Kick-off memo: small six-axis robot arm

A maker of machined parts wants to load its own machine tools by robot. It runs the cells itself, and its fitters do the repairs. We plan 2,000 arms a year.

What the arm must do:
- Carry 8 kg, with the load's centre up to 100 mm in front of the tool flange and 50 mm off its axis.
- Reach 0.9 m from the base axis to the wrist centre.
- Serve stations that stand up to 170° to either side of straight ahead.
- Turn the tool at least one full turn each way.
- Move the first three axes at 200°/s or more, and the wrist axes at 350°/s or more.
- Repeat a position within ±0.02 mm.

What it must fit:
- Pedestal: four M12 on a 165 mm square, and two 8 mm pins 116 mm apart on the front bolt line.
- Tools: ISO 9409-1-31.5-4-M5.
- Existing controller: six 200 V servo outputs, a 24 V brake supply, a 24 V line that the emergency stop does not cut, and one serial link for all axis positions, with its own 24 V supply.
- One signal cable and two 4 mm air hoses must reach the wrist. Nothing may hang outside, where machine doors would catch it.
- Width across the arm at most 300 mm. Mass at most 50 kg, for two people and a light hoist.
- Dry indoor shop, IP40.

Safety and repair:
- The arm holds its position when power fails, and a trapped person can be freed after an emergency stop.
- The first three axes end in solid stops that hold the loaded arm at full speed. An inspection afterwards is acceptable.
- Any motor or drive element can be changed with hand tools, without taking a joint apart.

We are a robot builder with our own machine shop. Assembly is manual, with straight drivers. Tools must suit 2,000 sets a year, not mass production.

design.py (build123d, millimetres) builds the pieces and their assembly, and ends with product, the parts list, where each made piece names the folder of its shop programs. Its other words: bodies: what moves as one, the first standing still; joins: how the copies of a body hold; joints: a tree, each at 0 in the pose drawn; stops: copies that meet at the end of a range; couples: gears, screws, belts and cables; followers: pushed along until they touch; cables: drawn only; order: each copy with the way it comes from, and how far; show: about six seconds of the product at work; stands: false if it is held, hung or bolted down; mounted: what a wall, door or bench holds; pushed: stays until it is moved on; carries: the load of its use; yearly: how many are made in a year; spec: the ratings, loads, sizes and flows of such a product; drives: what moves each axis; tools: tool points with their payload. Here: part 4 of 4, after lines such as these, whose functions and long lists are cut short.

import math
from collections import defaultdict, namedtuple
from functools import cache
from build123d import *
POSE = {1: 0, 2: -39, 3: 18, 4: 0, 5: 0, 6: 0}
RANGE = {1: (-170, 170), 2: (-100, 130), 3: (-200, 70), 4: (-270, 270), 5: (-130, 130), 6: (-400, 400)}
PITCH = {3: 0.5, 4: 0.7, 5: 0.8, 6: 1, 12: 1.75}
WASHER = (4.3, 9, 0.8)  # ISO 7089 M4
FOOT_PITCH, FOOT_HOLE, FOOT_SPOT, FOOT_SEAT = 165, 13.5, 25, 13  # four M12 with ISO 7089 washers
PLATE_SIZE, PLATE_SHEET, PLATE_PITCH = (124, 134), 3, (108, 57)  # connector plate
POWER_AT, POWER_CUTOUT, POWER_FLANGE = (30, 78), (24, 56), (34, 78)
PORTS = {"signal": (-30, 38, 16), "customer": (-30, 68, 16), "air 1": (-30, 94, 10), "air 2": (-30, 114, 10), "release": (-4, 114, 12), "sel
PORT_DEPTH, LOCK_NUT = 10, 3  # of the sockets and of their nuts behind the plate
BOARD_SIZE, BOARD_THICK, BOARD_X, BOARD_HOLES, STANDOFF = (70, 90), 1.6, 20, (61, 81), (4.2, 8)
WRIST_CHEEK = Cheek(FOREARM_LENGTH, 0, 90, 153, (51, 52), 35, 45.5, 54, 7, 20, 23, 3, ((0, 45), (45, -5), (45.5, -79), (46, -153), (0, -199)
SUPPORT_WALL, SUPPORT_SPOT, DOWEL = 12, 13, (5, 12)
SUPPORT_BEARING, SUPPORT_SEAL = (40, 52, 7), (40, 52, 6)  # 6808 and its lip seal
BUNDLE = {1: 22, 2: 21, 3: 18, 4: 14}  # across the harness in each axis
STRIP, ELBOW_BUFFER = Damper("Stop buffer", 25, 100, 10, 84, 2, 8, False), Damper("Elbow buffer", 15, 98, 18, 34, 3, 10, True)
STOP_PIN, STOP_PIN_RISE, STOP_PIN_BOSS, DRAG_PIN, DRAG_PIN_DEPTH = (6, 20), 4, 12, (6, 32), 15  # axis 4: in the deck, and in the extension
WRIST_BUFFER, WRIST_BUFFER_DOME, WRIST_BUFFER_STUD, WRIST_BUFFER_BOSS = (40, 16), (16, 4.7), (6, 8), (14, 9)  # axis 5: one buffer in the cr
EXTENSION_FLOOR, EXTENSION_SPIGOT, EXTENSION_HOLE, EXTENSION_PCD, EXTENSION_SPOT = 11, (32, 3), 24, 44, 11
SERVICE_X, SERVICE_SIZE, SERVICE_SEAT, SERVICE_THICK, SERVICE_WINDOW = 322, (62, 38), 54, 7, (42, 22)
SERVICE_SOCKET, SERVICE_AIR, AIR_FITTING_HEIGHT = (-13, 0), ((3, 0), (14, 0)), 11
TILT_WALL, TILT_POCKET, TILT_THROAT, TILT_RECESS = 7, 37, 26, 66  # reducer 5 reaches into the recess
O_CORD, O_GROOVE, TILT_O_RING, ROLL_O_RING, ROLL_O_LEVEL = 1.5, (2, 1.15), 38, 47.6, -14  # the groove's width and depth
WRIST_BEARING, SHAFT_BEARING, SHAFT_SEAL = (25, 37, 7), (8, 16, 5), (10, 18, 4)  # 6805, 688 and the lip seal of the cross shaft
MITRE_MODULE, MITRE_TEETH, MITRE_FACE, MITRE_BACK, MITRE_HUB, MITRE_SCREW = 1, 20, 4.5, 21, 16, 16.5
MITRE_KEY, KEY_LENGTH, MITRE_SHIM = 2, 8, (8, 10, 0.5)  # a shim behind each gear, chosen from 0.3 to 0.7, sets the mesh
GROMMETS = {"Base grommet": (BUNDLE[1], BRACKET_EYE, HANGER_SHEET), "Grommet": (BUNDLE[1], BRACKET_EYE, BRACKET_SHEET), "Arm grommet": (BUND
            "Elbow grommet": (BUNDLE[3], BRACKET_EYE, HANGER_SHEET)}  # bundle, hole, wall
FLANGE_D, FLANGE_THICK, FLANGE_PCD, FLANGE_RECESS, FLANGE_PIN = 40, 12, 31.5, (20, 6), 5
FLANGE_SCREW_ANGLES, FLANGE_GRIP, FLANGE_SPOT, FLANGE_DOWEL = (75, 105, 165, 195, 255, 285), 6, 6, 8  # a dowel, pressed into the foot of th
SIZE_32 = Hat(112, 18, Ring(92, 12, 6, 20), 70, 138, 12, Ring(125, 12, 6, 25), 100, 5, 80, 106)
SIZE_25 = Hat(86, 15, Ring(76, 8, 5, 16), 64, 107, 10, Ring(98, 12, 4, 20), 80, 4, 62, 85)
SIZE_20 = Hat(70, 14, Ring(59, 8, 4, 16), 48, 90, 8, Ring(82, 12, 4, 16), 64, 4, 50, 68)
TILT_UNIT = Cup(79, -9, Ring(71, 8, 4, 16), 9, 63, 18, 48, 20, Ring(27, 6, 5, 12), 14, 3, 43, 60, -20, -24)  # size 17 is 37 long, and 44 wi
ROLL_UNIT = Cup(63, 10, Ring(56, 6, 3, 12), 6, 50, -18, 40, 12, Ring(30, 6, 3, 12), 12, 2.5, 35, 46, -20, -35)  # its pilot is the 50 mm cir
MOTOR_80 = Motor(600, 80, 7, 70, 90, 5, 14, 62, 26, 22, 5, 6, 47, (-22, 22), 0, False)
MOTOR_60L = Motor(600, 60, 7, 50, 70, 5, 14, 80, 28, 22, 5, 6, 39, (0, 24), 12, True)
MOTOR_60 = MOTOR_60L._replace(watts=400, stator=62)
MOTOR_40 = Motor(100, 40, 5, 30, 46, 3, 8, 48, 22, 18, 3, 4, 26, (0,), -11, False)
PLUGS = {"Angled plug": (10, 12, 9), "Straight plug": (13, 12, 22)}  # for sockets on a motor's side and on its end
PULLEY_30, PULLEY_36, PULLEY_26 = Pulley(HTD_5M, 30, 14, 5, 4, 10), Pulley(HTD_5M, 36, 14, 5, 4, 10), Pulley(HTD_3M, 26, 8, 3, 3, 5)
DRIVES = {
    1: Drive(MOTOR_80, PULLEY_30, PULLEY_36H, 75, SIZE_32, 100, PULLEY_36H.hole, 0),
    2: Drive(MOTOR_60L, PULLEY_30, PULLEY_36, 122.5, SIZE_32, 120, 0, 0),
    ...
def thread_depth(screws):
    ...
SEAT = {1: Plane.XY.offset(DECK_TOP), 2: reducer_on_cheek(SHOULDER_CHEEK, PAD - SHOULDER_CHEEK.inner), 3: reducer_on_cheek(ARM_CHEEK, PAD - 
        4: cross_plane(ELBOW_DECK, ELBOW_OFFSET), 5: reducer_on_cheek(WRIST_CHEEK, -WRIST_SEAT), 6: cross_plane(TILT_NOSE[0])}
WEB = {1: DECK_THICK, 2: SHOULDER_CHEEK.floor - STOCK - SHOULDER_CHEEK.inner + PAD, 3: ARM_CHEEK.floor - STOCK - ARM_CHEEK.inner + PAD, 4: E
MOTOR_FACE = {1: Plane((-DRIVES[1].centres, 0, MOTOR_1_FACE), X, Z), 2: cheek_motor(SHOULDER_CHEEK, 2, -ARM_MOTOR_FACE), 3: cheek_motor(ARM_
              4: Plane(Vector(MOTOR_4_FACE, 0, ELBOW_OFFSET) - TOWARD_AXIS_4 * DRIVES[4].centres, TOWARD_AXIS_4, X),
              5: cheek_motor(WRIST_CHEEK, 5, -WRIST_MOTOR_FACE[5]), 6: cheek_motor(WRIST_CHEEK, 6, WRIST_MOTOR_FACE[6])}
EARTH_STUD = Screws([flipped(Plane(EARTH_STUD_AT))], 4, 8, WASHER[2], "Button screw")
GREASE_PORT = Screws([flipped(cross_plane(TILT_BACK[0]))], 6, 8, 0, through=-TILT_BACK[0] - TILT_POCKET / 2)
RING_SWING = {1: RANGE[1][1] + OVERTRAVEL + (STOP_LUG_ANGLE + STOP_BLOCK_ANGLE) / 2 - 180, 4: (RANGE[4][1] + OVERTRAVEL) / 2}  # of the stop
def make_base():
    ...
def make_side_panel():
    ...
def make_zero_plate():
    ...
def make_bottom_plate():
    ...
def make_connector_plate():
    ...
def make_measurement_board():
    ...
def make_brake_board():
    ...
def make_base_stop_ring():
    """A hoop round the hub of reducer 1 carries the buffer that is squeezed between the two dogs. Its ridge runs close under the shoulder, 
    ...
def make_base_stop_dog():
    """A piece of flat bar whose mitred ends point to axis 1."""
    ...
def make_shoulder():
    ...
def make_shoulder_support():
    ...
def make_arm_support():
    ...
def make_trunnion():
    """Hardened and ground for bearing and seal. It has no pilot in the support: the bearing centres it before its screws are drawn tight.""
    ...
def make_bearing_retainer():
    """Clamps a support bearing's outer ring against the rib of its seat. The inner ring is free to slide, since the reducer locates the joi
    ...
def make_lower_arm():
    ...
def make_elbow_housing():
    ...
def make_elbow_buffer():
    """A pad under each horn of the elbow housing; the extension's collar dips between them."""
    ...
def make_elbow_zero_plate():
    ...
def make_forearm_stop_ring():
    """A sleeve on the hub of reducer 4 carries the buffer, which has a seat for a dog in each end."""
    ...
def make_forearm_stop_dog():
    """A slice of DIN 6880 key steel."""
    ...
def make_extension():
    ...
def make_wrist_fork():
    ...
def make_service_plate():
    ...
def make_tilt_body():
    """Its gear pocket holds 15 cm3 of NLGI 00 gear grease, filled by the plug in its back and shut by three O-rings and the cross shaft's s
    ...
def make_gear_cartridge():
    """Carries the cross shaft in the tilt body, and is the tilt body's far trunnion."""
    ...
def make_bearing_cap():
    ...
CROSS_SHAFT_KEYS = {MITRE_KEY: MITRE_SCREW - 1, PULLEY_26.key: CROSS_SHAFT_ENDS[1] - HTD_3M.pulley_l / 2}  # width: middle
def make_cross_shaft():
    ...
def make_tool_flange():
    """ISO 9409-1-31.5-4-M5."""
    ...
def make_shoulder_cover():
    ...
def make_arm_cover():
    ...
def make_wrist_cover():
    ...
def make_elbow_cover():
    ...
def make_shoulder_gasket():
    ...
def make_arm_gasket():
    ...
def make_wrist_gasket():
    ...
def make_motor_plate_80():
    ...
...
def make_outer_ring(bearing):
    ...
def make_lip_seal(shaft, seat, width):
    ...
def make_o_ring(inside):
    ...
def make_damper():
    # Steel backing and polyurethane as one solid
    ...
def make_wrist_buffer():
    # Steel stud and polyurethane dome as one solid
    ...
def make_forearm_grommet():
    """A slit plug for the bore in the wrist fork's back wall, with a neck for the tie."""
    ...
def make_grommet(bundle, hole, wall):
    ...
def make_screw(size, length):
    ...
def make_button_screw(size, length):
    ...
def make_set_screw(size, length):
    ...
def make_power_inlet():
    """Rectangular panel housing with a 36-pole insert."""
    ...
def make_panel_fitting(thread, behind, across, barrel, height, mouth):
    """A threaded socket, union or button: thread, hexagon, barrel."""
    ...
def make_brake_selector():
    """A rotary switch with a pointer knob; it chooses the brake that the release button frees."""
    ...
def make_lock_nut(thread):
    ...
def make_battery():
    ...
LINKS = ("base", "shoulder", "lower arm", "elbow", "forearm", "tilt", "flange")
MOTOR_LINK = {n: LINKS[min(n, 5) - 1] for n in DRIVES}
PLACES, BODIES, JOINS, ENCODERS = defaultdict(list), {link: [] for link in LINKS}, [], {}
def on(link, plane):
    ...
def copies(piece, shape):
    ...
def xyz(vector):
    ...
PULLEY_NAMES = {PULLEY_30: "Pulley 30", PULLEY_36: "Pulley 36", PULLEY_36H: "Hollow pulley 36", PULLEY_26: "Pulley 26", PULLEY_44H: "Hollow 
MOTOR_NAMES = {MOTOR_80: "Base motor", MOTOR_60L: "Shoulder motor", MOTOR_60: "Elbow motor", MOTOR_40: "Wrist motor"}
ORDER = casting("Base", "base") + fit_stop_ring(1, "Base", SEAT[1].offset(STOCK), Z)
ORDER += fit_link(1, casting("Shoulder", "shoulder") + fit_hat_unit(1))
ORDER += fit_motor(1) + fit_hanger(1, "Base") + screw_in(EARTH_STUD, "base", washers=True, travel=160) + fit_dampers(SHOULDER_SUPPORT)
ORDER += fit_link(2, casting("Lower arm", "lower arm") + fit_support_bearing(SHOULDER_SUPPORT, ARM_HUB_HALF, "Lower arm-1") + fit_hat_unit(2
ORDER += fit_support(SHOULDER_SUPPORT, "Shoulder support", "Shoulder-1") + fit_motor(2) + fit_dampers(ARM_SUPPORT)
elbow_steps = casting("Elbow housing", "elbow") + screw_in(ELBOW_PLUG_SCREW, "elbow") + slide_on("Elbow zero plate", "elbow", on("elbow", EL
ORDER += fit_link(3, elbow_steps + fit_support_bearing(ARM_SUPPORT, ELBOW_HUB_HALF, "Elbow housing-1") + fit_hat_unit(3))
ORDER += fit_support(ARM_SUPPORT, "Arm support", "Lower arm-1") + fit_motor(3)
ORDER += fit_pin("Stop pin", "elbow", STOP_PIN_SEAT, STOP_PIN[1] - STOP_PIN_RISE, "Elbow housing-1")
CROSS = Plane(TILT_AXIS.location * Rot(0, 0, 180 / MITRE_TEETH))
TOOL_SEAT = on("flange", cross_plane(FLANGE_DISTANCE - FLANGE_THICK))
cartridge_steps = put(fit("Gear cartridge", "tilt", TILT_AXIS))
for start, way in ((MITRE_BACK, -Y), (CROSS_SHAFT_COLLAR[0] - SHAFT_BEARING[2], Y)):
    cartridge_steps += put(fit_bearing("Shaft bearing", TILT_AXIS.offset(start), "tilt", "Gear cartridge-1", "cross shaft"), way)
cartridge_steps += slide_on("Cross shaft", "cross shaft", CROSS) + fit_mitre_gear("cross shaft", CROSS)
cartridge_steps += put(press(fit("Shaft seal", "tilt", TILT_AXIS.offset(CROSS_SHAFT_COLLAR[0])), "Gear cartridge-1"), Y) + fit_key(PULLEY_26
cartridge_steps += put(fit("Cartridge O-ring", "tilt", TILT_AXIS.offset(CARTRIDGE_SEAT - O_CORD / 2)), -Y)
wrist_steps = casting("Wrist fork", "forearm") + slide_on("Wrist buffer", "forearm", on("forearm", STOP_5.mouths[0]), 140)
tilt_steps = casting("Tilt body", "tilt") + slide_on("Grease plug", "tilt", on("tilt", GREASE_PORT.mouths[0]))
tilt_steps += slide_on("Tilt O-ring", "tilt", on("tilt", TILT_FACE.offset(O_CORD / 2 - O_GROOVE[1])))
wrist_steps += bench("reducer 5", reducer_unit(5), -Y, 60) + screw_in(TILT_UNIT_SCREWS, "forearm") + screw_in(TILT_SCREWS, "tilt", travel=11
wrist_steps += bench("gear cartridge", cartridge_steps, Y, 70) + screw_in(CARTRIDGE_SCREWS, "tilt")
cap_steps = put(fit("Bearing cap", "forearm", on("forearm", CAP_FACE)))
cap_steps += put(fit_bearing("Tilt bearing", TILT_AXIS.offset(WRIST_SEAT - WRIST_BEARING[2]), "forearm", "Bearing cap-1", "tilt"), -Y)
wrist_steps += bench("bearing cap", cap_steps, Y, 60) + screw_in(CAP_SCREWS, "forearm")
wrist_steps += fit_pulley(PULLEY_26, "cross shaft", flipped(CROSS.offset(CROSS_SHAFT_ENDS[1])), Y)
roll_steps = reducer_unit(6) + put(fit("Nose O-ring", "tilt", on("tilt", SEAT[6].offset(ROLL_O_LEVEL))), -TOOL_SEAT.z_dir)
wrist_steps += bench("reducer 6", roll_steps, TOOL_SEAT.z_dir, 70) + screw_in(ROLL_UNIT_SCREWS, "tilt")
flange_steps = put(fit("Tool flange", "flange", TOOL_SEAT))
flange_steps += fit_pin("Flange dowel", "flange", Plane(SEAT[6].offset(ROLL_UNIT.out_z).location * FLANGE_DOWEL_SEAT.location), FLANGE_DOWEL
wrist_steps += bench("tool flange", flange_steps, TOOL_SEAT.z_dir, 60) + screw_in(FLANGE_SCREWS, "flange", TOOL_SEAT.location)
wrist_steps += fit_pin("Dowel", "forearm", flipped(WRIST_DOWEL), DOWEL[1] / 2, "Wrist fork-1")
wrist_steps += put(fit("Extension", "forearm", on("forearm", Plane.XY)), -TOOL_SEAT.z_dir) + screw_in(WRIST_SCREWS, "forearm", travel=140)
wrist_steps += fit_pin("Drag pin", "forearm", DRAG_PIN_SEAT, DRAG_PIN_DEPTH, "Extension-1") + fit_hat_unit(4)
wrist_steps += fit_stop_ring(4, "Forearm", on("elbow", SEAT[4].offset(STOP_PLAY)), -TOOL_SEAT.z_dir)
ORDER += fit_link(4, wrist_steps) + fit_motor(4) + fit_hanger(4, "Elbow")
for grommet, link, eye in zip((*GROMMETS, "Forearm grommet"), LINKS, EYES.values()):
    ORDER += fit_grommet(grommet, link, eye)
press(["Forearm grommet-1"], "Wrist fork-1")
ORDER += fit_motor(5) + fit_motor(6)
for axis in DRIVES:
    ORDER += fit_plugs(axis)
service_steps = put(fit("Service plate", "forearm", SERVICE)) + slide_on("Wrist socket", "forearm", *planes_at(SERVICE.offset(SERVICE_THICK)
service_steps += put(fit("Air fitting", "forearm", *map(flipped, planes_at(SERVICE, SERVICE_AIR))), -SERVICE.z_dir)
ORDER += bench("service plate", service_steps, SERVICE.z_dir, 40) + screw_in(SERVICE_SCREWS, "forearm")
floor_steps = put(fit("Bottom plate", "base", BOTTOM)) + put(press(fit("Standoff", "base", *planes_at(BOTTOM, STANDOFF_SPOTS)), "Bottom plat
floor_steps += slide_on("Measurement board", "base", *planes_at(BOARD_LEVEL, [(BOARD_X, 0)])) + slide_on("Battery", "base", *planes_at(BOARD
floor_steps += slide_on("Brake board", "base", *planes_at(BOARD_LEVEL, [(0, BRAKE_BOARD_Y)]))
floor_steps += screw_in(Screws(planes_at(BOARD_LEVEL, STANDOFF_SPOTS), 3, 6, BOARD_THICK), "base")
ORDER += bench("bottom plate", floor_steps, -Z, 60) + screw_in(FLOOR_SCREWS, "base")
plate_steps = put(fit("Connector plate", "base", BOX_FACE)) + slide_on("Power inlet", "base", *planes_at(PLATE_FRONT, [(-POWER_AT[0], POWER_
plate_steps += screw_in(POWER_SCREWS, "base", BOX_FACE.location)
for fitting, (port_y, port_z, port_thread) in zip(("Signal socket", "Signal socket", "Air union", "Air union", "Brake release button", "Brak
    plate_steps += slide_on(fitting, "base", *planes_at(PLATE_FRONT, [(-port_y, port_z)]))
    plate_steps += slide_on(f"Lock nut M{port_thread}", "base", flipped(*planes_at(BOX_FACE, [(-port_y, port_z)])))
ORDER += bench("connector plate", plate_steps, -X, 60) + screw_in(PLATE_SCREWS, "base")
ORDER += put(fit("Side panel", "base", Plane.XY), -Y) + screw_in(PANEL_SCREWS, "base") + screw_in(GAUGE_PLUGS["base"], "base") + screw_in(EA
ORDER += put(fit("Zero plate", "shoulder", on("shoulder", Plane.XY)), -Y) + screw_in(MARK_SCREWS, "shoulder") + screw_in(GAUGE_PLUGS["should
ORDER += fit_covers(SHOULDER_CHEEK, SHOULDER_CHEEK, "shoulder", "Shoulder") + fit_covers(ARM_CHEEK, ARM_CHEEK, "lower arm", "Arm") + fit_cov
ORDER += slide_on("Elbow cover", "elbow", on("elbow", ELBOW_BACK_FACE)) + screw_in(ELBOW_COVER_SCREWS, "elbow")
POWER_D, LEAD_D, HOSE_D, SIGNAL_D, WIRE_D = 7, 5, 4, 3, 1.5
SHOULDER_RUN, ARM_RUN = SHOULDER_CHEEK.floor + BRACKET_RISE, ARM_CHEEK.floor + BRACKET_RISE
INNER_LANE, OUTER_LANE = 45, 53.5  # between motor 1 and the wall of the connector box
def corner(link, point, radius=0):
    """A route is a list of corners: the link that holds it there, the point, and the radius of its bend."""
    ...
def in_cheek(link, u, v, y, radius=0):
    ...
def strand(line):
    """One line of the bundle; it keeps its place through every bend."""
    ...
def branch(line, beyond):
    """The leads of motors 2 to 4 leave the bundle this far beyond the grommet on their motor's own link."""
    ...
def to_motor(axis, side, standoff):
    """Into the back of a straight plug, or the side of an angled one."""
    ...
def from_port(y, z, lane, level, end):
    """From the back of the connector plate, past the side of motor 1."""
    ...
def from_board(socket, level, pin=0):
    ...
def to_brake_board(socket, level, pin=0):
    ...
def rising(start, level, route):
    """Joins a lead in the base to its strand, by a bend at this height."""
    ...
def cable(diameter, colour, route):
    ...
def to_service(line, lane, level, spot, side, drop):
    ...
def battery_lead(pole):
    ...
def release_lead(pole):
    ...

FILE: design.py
def inlet_lead(column, z, end, level=None):
    """The inlet's contacts are wired in two columns."""
    return from_port(POWER_AT[0] + 5 * column, z, OUTER_LANE if column > 0 else INNER_LANE, level or z, end)


POWER_WAYS = {
    2: branch(("power", 2), 30) + [in_cheek("shoulder", -32, -66, SHOULDER_RUN)] + to_motor(2, 1, 26),
    3: branch(("power", 3), 28) + [in_cheek("lower arm", -41, -104, 84), in_cheek("lower arm", -38, -140, 84)] + to_motor(3, 1, 38),
    4: branch(("power", 4), 26) + to_motor(4, 1, 30),
    5: strand(("power", 5)) + [corner("forearm", (272, -2, -27))] + to_motor(5, 1, 24),
    6: strand(("power", 6)) + to_motor(6, 1, 19)}
ENCODER_WAYS = {
    2: branch(("encoder", 2), 16) + [in_cheek("shoulder", -4, -77, SHOULDER_RUN)] + to_motor(2, -1, 22),
    3: branch(("encoder", 3), 16) + [in_cheek("lower arm", 32, -116, 92)] + to_motor(3, -1, 38),
    4: branch(("encoder", 4), 16) + to_motor(4, -1, 20),
    5: strand(("encoder", 5)) + [corner("forearm", (272, 5, -27))] + to_motor(5, -1, 17),
    6: strand(("encoder", 6)) + to_motor(6, -1, 14)}
POWER_LANES = {2: (1, 78, 24), 3: (-1, 82, -12), 4: (1, 86, 0), 5: (1, 72, -12), 6: (-1, 58, 0)}  # column, height, and the x where it turns in
EARTH_LEVEL, EARTH_LUG = 98, xyz(EARTH_STUD.mouths[0].from_local_coords((-WASHER[1] / 2 + 1, 0, WASHER[2])))
CABLES = [cable(POWER_D, "orange", inlet_lead(1, 66, -30) + to_motor(1, 1, 28)), cable(SIGNAL_D, "green", from_board(1, 42) + to_motor(1, -1, 19))]
CABLES += [cable(POWER_D if n < 4 else LEAD_D, "orange", rising(inlet_lead(*POWER_LANES[n]), POWER_LANES[n][1], way)) for n, way in POWER_WAYS.items()]
CABLES += [cable(SIGNAL_D, "green", rising(from_board(n, 34), 54, way)) for n, way in ENCODER_WAYS.items()]
CABLES += [
    cable(LEAD_D, "black", to_service("customer", INNER_LANE, 74, SERVICE_SOCKET, 1, 0)),
    cable(HOSE_D, "blue", to_service("air 1", INNER_LANE, 82, SERVICE_AIR[0], 9, AIR_FITTING_HEIGHT)),
    cable(HOSE_D, "blue", to_service("air 2", OUTER_LANE, 87, SERVICE_AIR[1], -9, AIR_FITTING_HEIGHT)),
    cable(SIGNAL_D, "yellow", inlet_lead(1, EARTH_LEVEL, -14) + [corner("base", (*EARTH_LUG[:2], EARTH_LEVEL)), corner("base", EARTH_LUG)]),
    # Both 24 V rails to the brake board, and its six pairs back to the motor cables, which are opened behind the inlet
    cable(LEAD_D, "grey", inlet_lead(1, 53, -56, 42) + to_brake_board("supply", 42)),
    cable(LEAD_D, "grey", inlet_lead(1, 59, -20, 52) + to_brake_board("brakes", 52)),
    # Brake selector, 7 x 0.14 mm2: one core from the button, and one back for each brake
    cable(SIGNAL_D, "grey", from_port(*PORTS["selector"][:2], INNER_LANE, 26, -18) + to_brake_board("selector", 26)),
    # Serial link and 24 V of the measurement board; battery lead; release button
    cable(SIGNAL_D, "grey", from_port(*PORTS["signal"][:2], -INNER_LANE, 38, -30) + from_board("link", 38)[::-1]),
    *(cable(WIRE_D, colour, way(pole)) for way in (battery_lead, release_lead) for colour, pole in (("red", -1), ("black", 1)))]

# ================================================================ assembly
if __name__ == "__main__":
    assembly = Compound(children=[
        *copies("Base", make_base()),  # Base
        *copies("Shoulder", make_shoulder()),  # Shoulder
        *copies("Shoulder support", make_shoulder_support()),  # Shoulder support
        *copies("Lower arm", make_lower_arm()),  # Lower arm
        *copies("Arm support", make_arm_support()),  # Arm support
        *copies("Elbow housing", make_elbow_housing()),  # Elbow housing
        *copies("Extension", make_extension()),  # Extension
        *copies("Wrist fork", make_wrist_fork()),  # Wrist fork
        *copies("Shoulder cover", make_shoulder_cover()),  # Shoulder cover
        *copies("Arm cover", make_arm_cover()),  # Arm cover
        *copies("Wrist cover", make_wrist_cover()),  # Wrist cover
        *copies("Elbow cover", make_elbow_cover()),  # Elbow cover
        *copies("Shoulder gasket", make_shoulder_gasket()),  # Shoulder gasket
        *copies("Arm gasket", make_arm_gasket()),  # Arm gasket
        *copies("Wrist gasket", make_wrist_gasket()),  # Wrist gasket
        *copies("Tilt body", make_tilt_body()),  # Tilt body
        *copies("Service plate", make_service_plate()),  # Service plate
        *copies("Gear cartridge", make_gear_cartridge()),  # Gear cartridge
        *copies("Bearing cap", make_bearing_cap()),  # Bearing cap
        *copies("Pulley 30", make_pulley_30()),  # Pulley 30
        *copies("Pulley 36", make_pulley_36()),  # Pulley 36
        *copies("Hollow pulley 36", make_hollow_pulley_36()),  # Hollow pulley 36
        *copies("Pulley 26", make_pulley_26()),  # Pulley 26
        *copies("Hollow pulley 44", make_hollow_pulley_44()),  # Hollow pulley 44
        *copies("Side panel", make_side_panel()),  # Side panel
        *copies("Zero plate", make_zero_plate()),  # Zero plate
        *copies("Elbow zero plate", make_elbow_zero_plate()),  # Elbow zero plate
        *copies("Motor plate 80", make_motor_plate_80()),  # Motor plate 80
        *copies("Motor plate 60", make_motor_plate_60()),  # Motor plate 60
        *copies("Motor plate 40", make_motor_plate_40()),  # Motor plate 40
        *copies("Bottom plate", make_bottom_plate()),  # Bottom plate
        *copies("Cable bracket", make_cable_bracket()),  # Cable bracket
        *copies("Base cable hanger", make_base_cable_hanger()),  # Base cable hanger
        *copies("Elbow cable hanger", make_elbow_cable_hanger()),  # Elbow cable hanger
        *copies("Connector plate", make_connector_plate()),  # Connector plate
        *copies("Tool flange", make_tool_flange()),  # Tool flange
        *copies("Cross shaft", make_cross_shaft()),  # Cross shaft
        *copies("Base cable tube", make_base_cable_tube()),  # Base cable tube
        *copies("Forearm cable tube", make_forearm_cable_tube()),  # Forearm cable tube
        *copies("Cable liner", make_cable_liner()),  # Cable liner
        *copies("Trunnion", make_trunnion()),  # Trunnion
        *copies("Bearing retainer", make_bearing_retainer()),  # Bearing retainer
        *copies("Base stop dog", make_base_stop_dog()),  # Base stop dog
        *copies("Forearm stop dog", make_forearm_stop_dog()),  # Forearm stop dog
        *copies("Base stop ring", make_base_stop_ring()),  # Base stop ring
        *copies("Forearm stop ring", make_forearm_stop_ring()),  # Forearm stop ring
        *copies("Elbow buffer", make_elbow_buffer()),  # Elbow buffer
        *copies("Measurement board", make_measurement_board()),  # Measurement board
        *copies("Brake board", make_brake_board()),  # Brake board
        *copies("Base motor stator", make_stator(MOTOR_80)),  # Base motor stator

        *copies("Base motor rotor", make_rotor(MOTOR_80, PULLEY_30)),  # Base motor rotor
        *copies("Base motor brake", make_brake(MOTOR_80)),  # Base motor brake
        *copies("Base motor encoder", make_encoder(MOTOR_80)),  # Base motor encoder
        *copies("Shoulder motor stator", make_stator(MOTOR_60L)),  # Shoulder motor stator
        *copies("Shoulder motor rotor", make_rotor(MOTOR_60L, PULLEY_30)),  # Shoulder motor rotor
        *copies("Shoulder motor brake", make_brake(MOTOR_60L)),  # Shoulder motor brake
        *copies("Shoulder motor encoder", make_encoder(MOTOR_60L)),  # Shoulder motor encoder
        *copies("Elbow motor stator", make_stator(MOTOR_60)),  # Elbow motor stator
        *copies("Elbow motor rotor", make_rotor(MOTOR_60, PULLEY_30)),  # Elbow motor rotor
        *copies("Elbow motor brake", make_brake(MOTOR_60)),  # Elbow motor brake
        *copies("Elbow motor encoder", make_encoder(MOTOR_60)),  # Elbow motor encoder
        *copies("Wrist motor stator", make_stator(MOTOR_40)),  # Wrist motor stator
        *copies("Wrist motor rotor", make_rotor(MOTOR_40, PULLEY_26)),  # Wrist motor rotor
        *copies("Wrist motor brake", make_brake(MOTOR_40)),  # Wrist motor brake
        *copies("Wrist motor encoder", make_encoder(MOTOR_40)),  # Wrist motor encoder
        *copies("Circular spline 1", make_hat_spline(1)),  # Circular spline 1
        *copies("Flexspline 1", make_hat_flexspline(1)),  # Flexspline 1
        *copies("Wave generator 1", make_wave_generator(1)),  # Wave generator 1
        *copies("Belt 1", make_belt(1)),  # Belt 1
        *copies("Circular spline 2", make_hat_spline(2)),  # Circular spline 2
        *copies("Flexspline 2", make_hat_flexspline(2)),  # Flexspline 2
        *copies("Wave generator 2", make_wave_generator(2)),  # Wave generator 2
        *copies("Belt 2", make_belt(2)),  # Belt 2
        *copies("Circular spline 3", make_hat_spline(3)),  # Circular spline 3
        *copies("Flexspline 3", make_hat_flexspline(3)),  # Flexspline 3
        *copies("Wave generator 3", make_wave_generator(3)),  # Wave generator 3
        *copies("Belt 3", make_belt(3)),  # Belt 3
        *copies("Circular spline 4", make_hat_spline(4)),  # Circular spline 4
        *copies("Flexspline 4", make_hat_flexspline(4)),  # Flexspline 4
        *copies("Wave generator 4", make_wave_generator(4)),  # Wave generator 4
        *copies("Belt 4", make_belt(4)),  # Belt 4
        *copies("Circular spline 5", make_cup_spline(TILT_UNIT)),  # Circular spline 5
        *copies("Flexspline 5", make_cup_flexspline(TILT_UNIT)),  # Flexspline 5
        *copies("Wave generator 5", make_wave_generator(5)),  # Wave generator 5
        *copies("Belt 5", make_belt(5)),  # Belt 5
        *copies("Circular spline 6", make_cup_spline(ROLL_UNIT)),  # Circular spline 6
        *copies("Flexspline 6", make_cup_flexspline(ROLL_UNIT)),  # Flexspline 6
        *copies("Wave generator 6", make_wave_generator(6)),  # Wave generator 6
        *copies("Belt 6", make_belt(6)),  # Belt 6
        *copies("Mitre gear", make_mitre_gear()),  # Mitre gear
        *copies("Support bearing outer ring", make_outer_ring(SUPPORT_BEARING)),  # Support bearing outer ring
        *copies("Support bearing inner ring", make_inner_ring(SUPPORT_BEARING)),  # Support bearing inner ring
        *copies("Tilt bearing outer ring", make_outer_ring(WRIST_BEARING)),  # Tilt bearing outer ring
        *copies("Tilt bearing inner ring", make_inner_ring(WRIST_BEARING)),  # Tilt bearing inner ring
        *copies("Shaft bearing outer ring", make_outer_ring(SHAFT_BEARING)),  # Shaft bearing outer ring
        *copies("Shaft bearing inner ring", make_inner_ring(SHAFT_BEARING)),  # Shaft bearing inner ring
        *copies("Lip seal", make_lip_seal(*SUPPORT_SEAL)),  # Lip seal
        *copies("Shaft seal", make_lip_seal(*SHAFT_SEAL)),  # Shaft seal
        *copies("O-ring 106", make_o_ring(106)),  # O-ring 106
        *copies("O-ring 85", make_o_ring(85)),  # O-ring 85
        *copies("O-ring 68", make_o_ring(68)),  # O-ring 68
        *copies("Cartridge O-ring", make_o_ring(TILT_POCKET)),  # Cartridge O-ring
        *copies("Tilt O-ring", make_o_ring(TILT_O_RING)),  # Tilt O-ring
        *copies("Nose O-ring", make_o_ring(ROLL_O_RING)),  # Nose O-ring
        *copies("Grease plug", make_button_screw(GREASE_PORT.size, GREASE_PORT.length)),  # Grease plug
        *copies("Gear shim", make_gear_shim()),  # Gear shim
        *copies("Key 2", make_key(2)),  # Key 2
        *copies("Key 3", make_key(3)),  # Key 3
        *copies("Stop buffer", make_damper()),  # Stop buffer
        *copies("Wrist buffer", make_wrist_buffer()),  # Wrist buffer
        *copies("Stop pin", make_sleeve(0, *STOP_PIN, 0.6)),  # Stop pin
        *copies("Drag pin", make_sleeve(0, *DRAG_PIN, 0.6)),  # Drag pin
        *copies("Flange dowel", make_sleeve(0, FLANGE_PIN, FLANGE_DOWEL, 0.5)),  # Flange dowel
        *copies("Angled plug", make_plug(*PLUGS["Angled plug"])),  # Angled plug
        *copies("Straight plug", make_plug(*PLUGS["Straight plug"])),  # Straight plug
        *copies("Grommet", make_grommet(*GROMMETS["Grommet"])),  # Grommet
        *copies("Base grommet", make_grommet(*GROMMETS["Base grommet"])),  # Base grommet
        *copies("Elbow grommet", make_grommet(*GROMMETS["Elbow grommet"])),  # Elbow grommet
        *copies("Arm grommet", make_grommet(*GROMMETS["Arm grommet"])),  # Arm grommet
        *copies("Forearm grommet", make_forearm_grommet()),  # Forearm grommet
        *copies("Lock nut M16", make_lock_nut(16)),  # Lock nut M16
        *copies("Lock nut M10", make_lock_nut(10)),  # Lock nut M10
        *copies("Lock nut M12", make_lock_nut(12)),  # Lock nut M12
        *copies("Dowel", make_sleeve(0, *DOWEL, 0.5)),  # Dowel
        *copies("Washer M4", make_sleeve(*WASHER)),  # Washer M4
        *copies("Standoff", make_sleeve(3, *STANDOFF)),  # Standoff
        *copies("Battery", make_battery()),  # Battery
        *copies("Power inlet", make_power_inlet()),  # Power inlet
        *copies("Signal socket", make_panel_fitting(16, PLATE_SHEET + PORT_DEPTH, 20, 18, 16, (13, 9))),  # Signal socket
        *copies("Air union", make_panel_fitting(10, PLATE_SHEET + PORT_DEPTH, 13, 10, 13, (4, 26))),  # Air union
        *copies("Brake release button", make_panel_fitting(12, PLATE_SHEET + PORT_DEPTH, 16, 15, 9, (10, 2))),  # Brake release button
        *copies("Brake selector", make_brake_selector()),  # Brake selector
        *copies("Wrist socket", make_panel_fitting(10, SERVICE_THICK, 12, 9, 16, (6, 6))),  # Wrist socket
        *copies("Air fitting", make_panel_fitting(5, 3.5, 8, 8, AIR_FITTING_HEIGHT, (2.5, 15))),  # Air fitting
        *copies("Button screw M3x6", make_button_screw(3, 6)),  # Button screw M3x6
        *copies("Button screw M4x8", make_button_screw(4, 8)),  # Button screw M4x8
        *copies("Button screw M4x10", make_button_screw(4, 10)),  # Button screw M4x10
        *copies("Button screw M6x8", make_button_screw(6, 8)),  # Button screw M6x8
        *copies("Screw M3x6", make_screw(3, 6)),  # Screw M3x6
        *copies("Screw M3x8", make_screw(3, 8)),  # Screw M3x8
        *copies("Screw M3x10", make_screw(3, 10)),  # Screw M3x10
        *copies("Screw M3x12", make_screw(3, 12)),  # Screw M3x12
        *copies("Screw M4x12", make_screw(4, 12)),  # Screw M4x12
        *copies("Screw M4x16", make_screw(4, 16)),  # Screw M4x16
        *copies("Screw M4x20", make_screw(4, 20)),  # Screw M4x20
        *copies("Screw M5x12", make_screw(5, 12)),  # Screw M5x12
        *copies("Screw M5x16", make_screw(5, 16)),  # Screw M5x16
        *copies("Screw M5x20", make_screw(5, 20)),  # Screw M5x20
        *copies("Screw M6x20", make_screw(6, 20)),  # Screw M6x20
        *copies("Screw M6x25", make_screw(6, 25)),  # Screw M6x25
        *copies("Set screw M3x4", make_set_screw(3, 4)),  # Set screw M3x4
        *copies("Set screw M3x5", make_set_screw(3, 5)),  # Set screw M3x5
        *copies("Set screw M4x10", make_set_screw(4, 10)),  # Set screw M4x10
    ])

# ================================================================ product
WHITE_PAINT, WHITE_PLASTIC = "#f1f1f4 paint", "#f1f1f4 plastic"


def made(material, finish, *names):
    return {name: {"folder": name.lower().replace(" ", "_"), "material": material, "finish": finish} for name in names}


def tapped(*patterns):
    return [{"male": False, "d": s.size, "pitch": PITCH[s.size], "from": xyz(m.origin), "to": xyz(m.offset(-thread_depth(s)).origin)} for s in patterns for m in s.mouths]


def threaded(name, finish, material, grams, size, pitch, length):
    return {"bought": name, "finish": finish, "material": material, "grams": grams, "threads": [{"male": True, "d": size, "pitch": pitch, "from": [0, 0, 0], "to": [0, 0, -length]}]}


PIECES = {
    # The foundry heat-treats the castings to T6 before they are milled; no step is listed for it
    **made("aluminium A356", WHITE_PAINT, "Base", "Shoulder", "Shoulder support", "Lower arm", "Arm support", "Elbow housing", "Extension", "Wrist fork"),
    **made("PC-ABS", WHITE_PLASTIC, "Shoulder cover", "Arm cover", "Wrist cover"),
    **made("PC-ABS", "#2b282d plastic", "Elbow cover"),
    **made("foam", "dark grey rubber", "Shoulder gasket", "Arm gasket", "Wrist gasket"),
    **made("aluminium 6061-T6", WHITE_PAINT, "Tilt body", "Service plate"),
    **made("aluminium 6061-T6", "aluminium", "Gear cartridge", "Bearing cap", *PULLEY_NAMES.values()),
    **made("aluminium 5052-H32", WHITE_PAINT, "Side panel", "Zero plate", "Elbow zero plate"),
    **made("mild steel S235", "zinc steel", "Motor plate 80", "Motor plate 60", "Motor plate 40", "Bottom plate", "Cable bracket", "Base cable hanger", "Elbow cable hanger", "Bearing retainer"),
    **made("mild steel S235", WHITE_PAINT, "Connector plate"),
    **made("steel C45", "blackened steel", "Tool flange", "Cross shaft", "Trunnion", "Base stop dog", "Forearm stop dog"),
    **made("acetal (POM)", "black plastic", "Base cable tube", "Forearm cable tube", "Cable liner"),
    **made("rubber", "#c9a227 plastic", "Base stop ring", "Forearm stop ring"),  # polyurethane rubber of 60 Shore D
    **made("rubber", "dark grey rubber", "Elbow buffer"),  # polyurethane rubber of 95 Shore A
    **made("FR4", "green plastic", "Measurement board", "Brake board"),
    "Mitre gear": {"bought": "mitre gear module 1, 20 teeth, bore 8 with keyway, case hardened and lapped", "finish": "steel", "material": "case-hardening steel 16MnCr5", "grams": 18,
                   "threads": [{"male": False, "d": 3, "pitch": 0.5, "from": [MITRE_HUB / 2, 0, MITRE_SCREW], "to": [SHAFT_BEARING[0] / 2, 0, MITRE_SCREW]}]},
    "Support bearing outer ring": {"bought": "ball bearing 6808-2RS 40x52x7", "finish": "steel", "material": "bearing steel 100Cr6", "grams": 21},
    "Support bearing inner ring": {"bought": "ball bearing 6808-2RS 40x52x7", "finish": "steel", "material": "bearing steel 100Cr6", "grams": 12},
    "Tilt bearing outer ring": {"bought": "ball bearing 6805-2RS 25x37x7", "finish": "steel", "material": "bearing steel 100Cr6", "grams": 14},
    "Tilt bearing inner ring": {"bought": "ball bearing 6805-2RS 25x37x7", "finish": "steel", "material": "bearing steel 100Cr6", "grams": 8},
    "Shaft bearing outer ring": {"bought": "ball bearing 688-2RS 8x16x5", "finish": "steel", "material": "bearing steel 100Cr6", "grams": 2.5},
    "Shaft bearing inner ring": {"bought": "ball bearing 688-2RS 8x16x5", "finish": "steel", "material": "bearing steel 100Cr6", "grams": 1.5},
    "Lip seal": {"bought": "radial lip seal 40x52x6 NBR", "finish": "black rubber", "material": "rubber NBR", "grams": 9},
    **{f"O-ring {unit.o_ring}": {"bought": f"ORING {unit.o_ring}x1.5"} for unit in (SIZE_32, SIZE_25, SIZE_20)},
    "Shaft seal": {"bought": "radial lip seal 10x18x4 NBR", "finish": "black rubber", "material": "rubber NBR", "grams": 2},
    "Cartridge O-ring": {"bought": f"ORING {TILT_POCKET}x{O_CORD}"}, "Tilt O-ring": {"bought": f"ORING {TILT_O_RING}x{O_CORD}"}, "Nose O-ring": {"bought": f"ORING {ROLL_O_RING}x{O_CORD}"},
    "Grease plug": threaded("sealing screw M6 x 8 with an O-ring under its head", "steel", "stainless steel 304", 3, GREASE_PORT.size, PITCH[6], GREASE_PORT.length),
    "Gear shim": {"bought": "slotted shim ring 8x10x0.5", "finish": "steel", "material": "spring steel"},
    **{f"Key {width}": {"bought": f"parallel key DIN 6885 A {width}x{width}x{KEY_LENGTH}", "finish": "steel", "material": "steel C45"} for width in CROSS_SHAFT_KEYS},
    "Stop buffer": {"bought": f"buffer strip {STRIP.length} x {STRIP.width} x {STRIP.height}, polyurethane 90 Shore A on a steel backing", "finish": "dark grey rubber", "material": "TPU", "grams": 62},
    "Wrist buffer": threaded("domed buffer 40 x 16, polyurethane 90 Shore A, with steel stud M6 x 8", "dark grey rubber", "TPU", 32, WRIST_BUFFER_STUD[0], PITCH[6], WRIST_BUFFER_STUD[1]),
    **{name: {"bought": f"{name.lower()} for a servo motor, keyed and latching, 6 poles, 250 V 15 A peak", "finish": "black plastic", "material": "PA6", "grams": 5} for name in PLUGS},
    "Forearm grommet": {"bought": f"slit cable plug {BUNDLE[4]} x {EXTENSION_SPIGOT[0]} with a neck", "finish": "black rubber", "material": "rubber NBR"},
    **{name: {"bought": "slit cable grommet {} x {} for a wall of {}".format(*size), "finish": "black rubber", "material": "rubber NBR"} for name, size in GROMMETS.items()},
    **{f"Lock nut M{thread}": {"bought": f"thin panel nut M{thread} x 1", "finish": "chrome", "material": "brass C360",
                               "threads": [{"male": False, "d": thread, "pitch": 1, "from": [0, 0, 0], "to": [0, 0, LOCK_NUT]}]} for *_, thread in PORTS.values()},
    "Dowel": {"bought": "ISO2338 5x12"}, "Flange dowel": {"bought": "ISO2338 5x8"},
    **{name: {"bought": "hardened and ground dowel pin ISO 8734 A {}x{}, 58 HRC".format(*size), "finish": "steel", "material": "bearing steel 100Cr6"}
       for name, size in (("Stop pin", STOP_PIN), ("Drag pin", DRAG_PIN))},
    "Washer M4": {"bought": "ISO7089 M4"}, "Standoff": {"bought": "STANDOFF M3x8"},
    "Battery": {"bought": "lithium backup battery pack 3.6 V 2.6 Ah, not rechargeable, with fuse, two leads and plug", "finish": "#5a3d8a plastic", "material": "ABS", "grams": 26},
    "Power inlet": {"bought": "heavy-duty panel connector, 36 poles and earth, 250 V 16 A", "finish": "grey paint", "material": "aluminium A380", "grams": 140},
    "Signal socket": threaded("panel connector M16, 12 poles, 60 V 3 A", "chrome", "brass C360", 24, 16, 1, PLATE_SHEET + PORT_DEPTH),
    "Air union": threaded("push-in bulkhead union M10 for 4 mm hose", "chrome", "brass C360", 11, 10, 1, PLATE_SHEET + PORT_DEPTH),
    "Brake release button": threaded("guarded push button M12, 24 V 3 A", "black plastic", "PA6", 9, 12, 1, PLATE_SHEET + PORT_DEPTH),
    "Brake selector": threaded("rotary selector switch M12, 1 pole, 6 numbered positions, break before make, 24 V 3 A", "black plastic", "PA6", 11, 12, 1, PLATE_SHEET + PORT_DEPTH),
    "Wrist socket": threaded("panel connector M10, 12 poles, 30 V 1.5 A", "black plastic", "PA6", 7, 10, 1, SERVICE_THICK),
    "Air fitting": threaded("push-in fitting M5 for 4 mm hose", "chrome", "brass C360", 3, 5, 0.8, 3.5),
}
for name in PLACES:
    kind, _, size = name.rpartition(" ")
    if standard := {"Screw": "ISO4762", "Button screw": "ISO7380", "Set screw": "ISO4026"}.get(kind):
        PIECES[name] = {"bought": f"{standard} {size}", "finish": "blackened steel"}
MOTOR_GRAMS = {MOTOR_80: (1350, 480, 560, 110), MOTOR_60L: (1150, 420, 400, 80), MOTOR_60: (830, 320, 400, 80), MOTOR_40: (270, 90, 160, 40)}
for motor, name in MOTOR_NAMES.items():
    unit = f"AC servo motor 200 V {motor.watts} W, {motor.frame} frame, short {motor.shaft} mm shaft, with 24 V brake and absolute encoder"
    for part, finish, grams in zip(("stator", "rotor", "brake", "encoder"), ("black paint", "steel", "dark grey paint", "black plastic"), MOTOR_GRAMS[motor]):
        PIECES[f"{name} {part}"] = {"bought": unit, "finish": finish, "material": "steel C45", "grams": grams}
REDUCER_SIZE = {SIZE_32: (32, 1300, 1350, 480), SIZE_25: (25, 620, 640, 240), SIZE_20: (20, 400, 400, 160), TILT_UNIT: (17, 490, 170, 100), ROLL_UNIT: (14, 290, 115, 45)}
for axis, drive in DRIVES.items():
    size, *masses = REDUCER_SIZE[drive.reducer]
    unit = f"strain wave reducer size {size}, {drive.ratio}:1, {'hollow' if drive.hollow else 'solid'} input shaft on two sealed ball bearings, crossed-roller output bearing"
    holes = (tapped(hub_screws(drive.reducer, WEB[axis])), tapped(*back_screws(axis)), tapped(*shaft_screws(axis))) if axis in WEB else ([], tapped(cup_output_screws(drive.reducer)), [])
    for part, finish, grams, threads in zip(("Circular spline", "Flexspline", "Wave generator"), ("blackened steel", "steel", "steel"), masses, holes):
        PIECES[f"{part} {axis}"] = {"bought": unit, "finish": finish, "material": "alloy steel 42CrMo4", "grams": grams, "threads": threads}
    belt = drive.driver.belt
    PIECES[f"Belt {axis}"] = {"bought": f"toothed belt HTD {belt_length(drive)}-{belt.pitch}M-{belt.width}, glass cord", "finish": "black rubber", "material": "rubber CR",
                              "grams": round(belt_length(drive) * belt.width * belt.pitch / 1300)}


def hinge(name, parent, child, plane, **more):
    return {"name": name, "type": "hinge", "on": parent, "moves": child, "at": xyz(plane.origin), "axis": list(plane.z_dir), **more}


def part_on(body, word):
    return next(name for name in BODIES[body] if word in name.lower())


# The ranges are the controller's. Stops stand just beyond them on axes 1 to 5.
JOINTS, COUPLES = [hinge("cross shaft", "tilt", "cross shaft", CROSS.offset(WRIST_CHEEK.inner))], []
for axis, drive in DRIVES.items():
    parent, wave, rotor = LINKS[axis - 1], f"wave generator {axis}", f"rotor {axis}"
    seat, driven = on(parent, SEAT[axis]), "cross shaft" if axis == 6 else wave
    JOINTS += [hinge(f"axis {axis}", parent, LINKS[axis], seat, range=[limit - POSE[axis] for limit in RANGE[axis]]),
               hinge(wave, parent, wave, seat), hinge(rotor, MOTOR_LINK[axis], rotor, on(MOTOR_LINK[axis], MOTOR_FACE[axis]))]
    COUPLES.append({"follows": wave, "drive": f"axis {axis}", "ratio": -drive.ratio, "between": [f"Wave generator {axis}-1", f"Flexspline {axis}-1"], "unit": True})
    if axis == 6:
        COUPLES.append({"follows": driven, "drive": wave, "ratio": -1, "between": [part_on(driven, "mitre"), part_on(wave, "mitre")]})
    # Belt 6 crosses axis 5, so rotor 6 also turns one to one with the tilt; only its drive says so
    COUPLES.append({"follows": rotor, "drive": driven, "between": [part_on(rotor, "pulley"), part_on(driven, "pulley")], "belt": f"Belt {axis}-1"})
JOINTS.sort(key=lambda joint: not joint["name"].startswith("axis"))
STOP_RINGS = {1: ("Base stop dog", "Shoulder-1", "Base-1"), 4: ("Forearm stop dog", "Drag pin-1", "Stop pin-1")}  # the dogs, what drags them, and what they land on
JOINTS += [hinge(f"stop ring {n}", LINKS[n - 1], f"stop ring {n}", on(LINKS[n - 1], SEAT[n].offset(STOP_PIN_RISE)), range=[-swing, swing]) for n, swing in RING_SWING.items()]

# Rated and peak N m, degrees a second: the motor's torque through belt and reducer at 70%, or the reducer's rating if that is less.
RATING = {1: (160, 430, 288), 2: (178, 459, 240), 3: (87, 204, 300), 4: (18, 56, 400), 5: (17, 43, 405), 6: (5.4, 18, 600)}
PAYLOAD = 8

product = {
    "name": "Six-axis industrial robot arm, 0.9 m, 8 kg",
    "yearly": 2000,
    "pieces": PIECES,
    "bodies": BODIES,
    "joins": JOINS,
    "joints": JOINTS,
    "couples": COUPLES,
    "followers": [{"joint": f"stop ring {n}", "between": [f"{dog}-{k}", lug], "pushed": True} for n, (dog, lug, _) in STOP_RINGS.items() for k in (1, 2)],
    "stops": [{"joint": f"stop ring {n}", "at": side * RING_SWING[n], "between": [f"{dog}-{k}", land]} for n, (dog, _, land) in STOP_RINGS.items() for k, side in ((1, -1), (2, 1))],
    "drives": [{"joint": f"axis {n}", "by": [part_on(f"rotor {n}", "rotor").replace("rotor", "stator"), part_on(f"rotor {n}", "rotor")],
                "rated": rated, "peak": peak, "speed": speed, "brake": True, **({"with": "axis 5"} if n == 6 else {})} for n, (rated, peak, speed) in RATING.items()],
    "tools": [{"on": "Tool flange-1", "at": xyz(TOOL_SEAT.offset(FLANGE_THICK).origin), "payload_kg": PAYLOAD}],
    # Rails; all but the battery come from the controller, whose two-channel stop circuit cuts the servo stages and the brake rail:
    #   motors 3 x 200 V by the power inlet: 4.5 A rated and 14 A peak (1, 2), 2.6 and 8 A (3), 0.9 and 3 A (4 to 6), one servo stage each;
    #   brake rail 24 V, 2 A, by the power inlet to the brake board, and through its diodes to the six brakes;
    #   release rail 24 V, 2.5 A, which the stop circuit does not cut: by the inlet to the brake board, and through its fuse, the button, the selector and a second set of diodes to one brake at a time;
    #   logic 24 V, 0.3 A, by the signal socket to the measurement board, which makes 5 V, 0.7 A for the encoders and 3.3 V for itself;
    #   battery 3.6 V on the board's battery socket, for the encoders' turn counters.
    # Each motor has a screened power cable from the inlet (phases and earth, brake pair): 4 x 0.75 + 2 x 0.25 mm2 for motors 1 to 3,
    # 4 x 0.25 + 2 x 0.14 for 4 to 6; and a screened encoder cable, 5 x 0.08, from its own socket and serial port on the measurement board.
    # The customer cable, 12 x 0.14, and two air hoses run from the connector plate to the service plate on the wrist.
    # The inlet's earth has its own stud in the base, and each link with a motor is earthed through it.
    # Cables are drawn with their jackets throughout, and without lugs, ties, sleeve and the plugs on the boards
    "cables": CABLES,
    "order": ORDER,
    "show": [{"move": {"axis 1": -50, "axis 2": 75, "axis 3": 0, "axis 5": 36}, "seconds": 1.4},
             {"move": {"axis 2": 45, "axis 3": -10, "axis 5": 76, "axis 6": 90}, "seconds": 0.9},
             {"move": {"axis 1": 60, "axis 2": 60, "axis 3": -35, "axis 4": 90, "axis 5": -60, "axis 6": -120}, "seconds": 1.5},
             {"move": {"axis 2": 80, "axis 3": -20, "axis 4": 0, "axis 5": 51, "axis 6": 180}, "seconds": 1.2},
             {"move": {f"axis {n}": 0 for n in DRIVES}, "seconds": 1.4}],
    "carries": [{"on": ["Tool flange-1"], "newtons": round(9.81 * PAYLOAD)}],
    "stands": False,
    "mounted": ["Base-1"],
    "spec": {"grams": 42000, "volts": 200, "ip": 40, "mates": [["Tool flange-1", "PCD 31.5"], ["Base-1", f"holes {FOOT_PITCH}"]]},
}
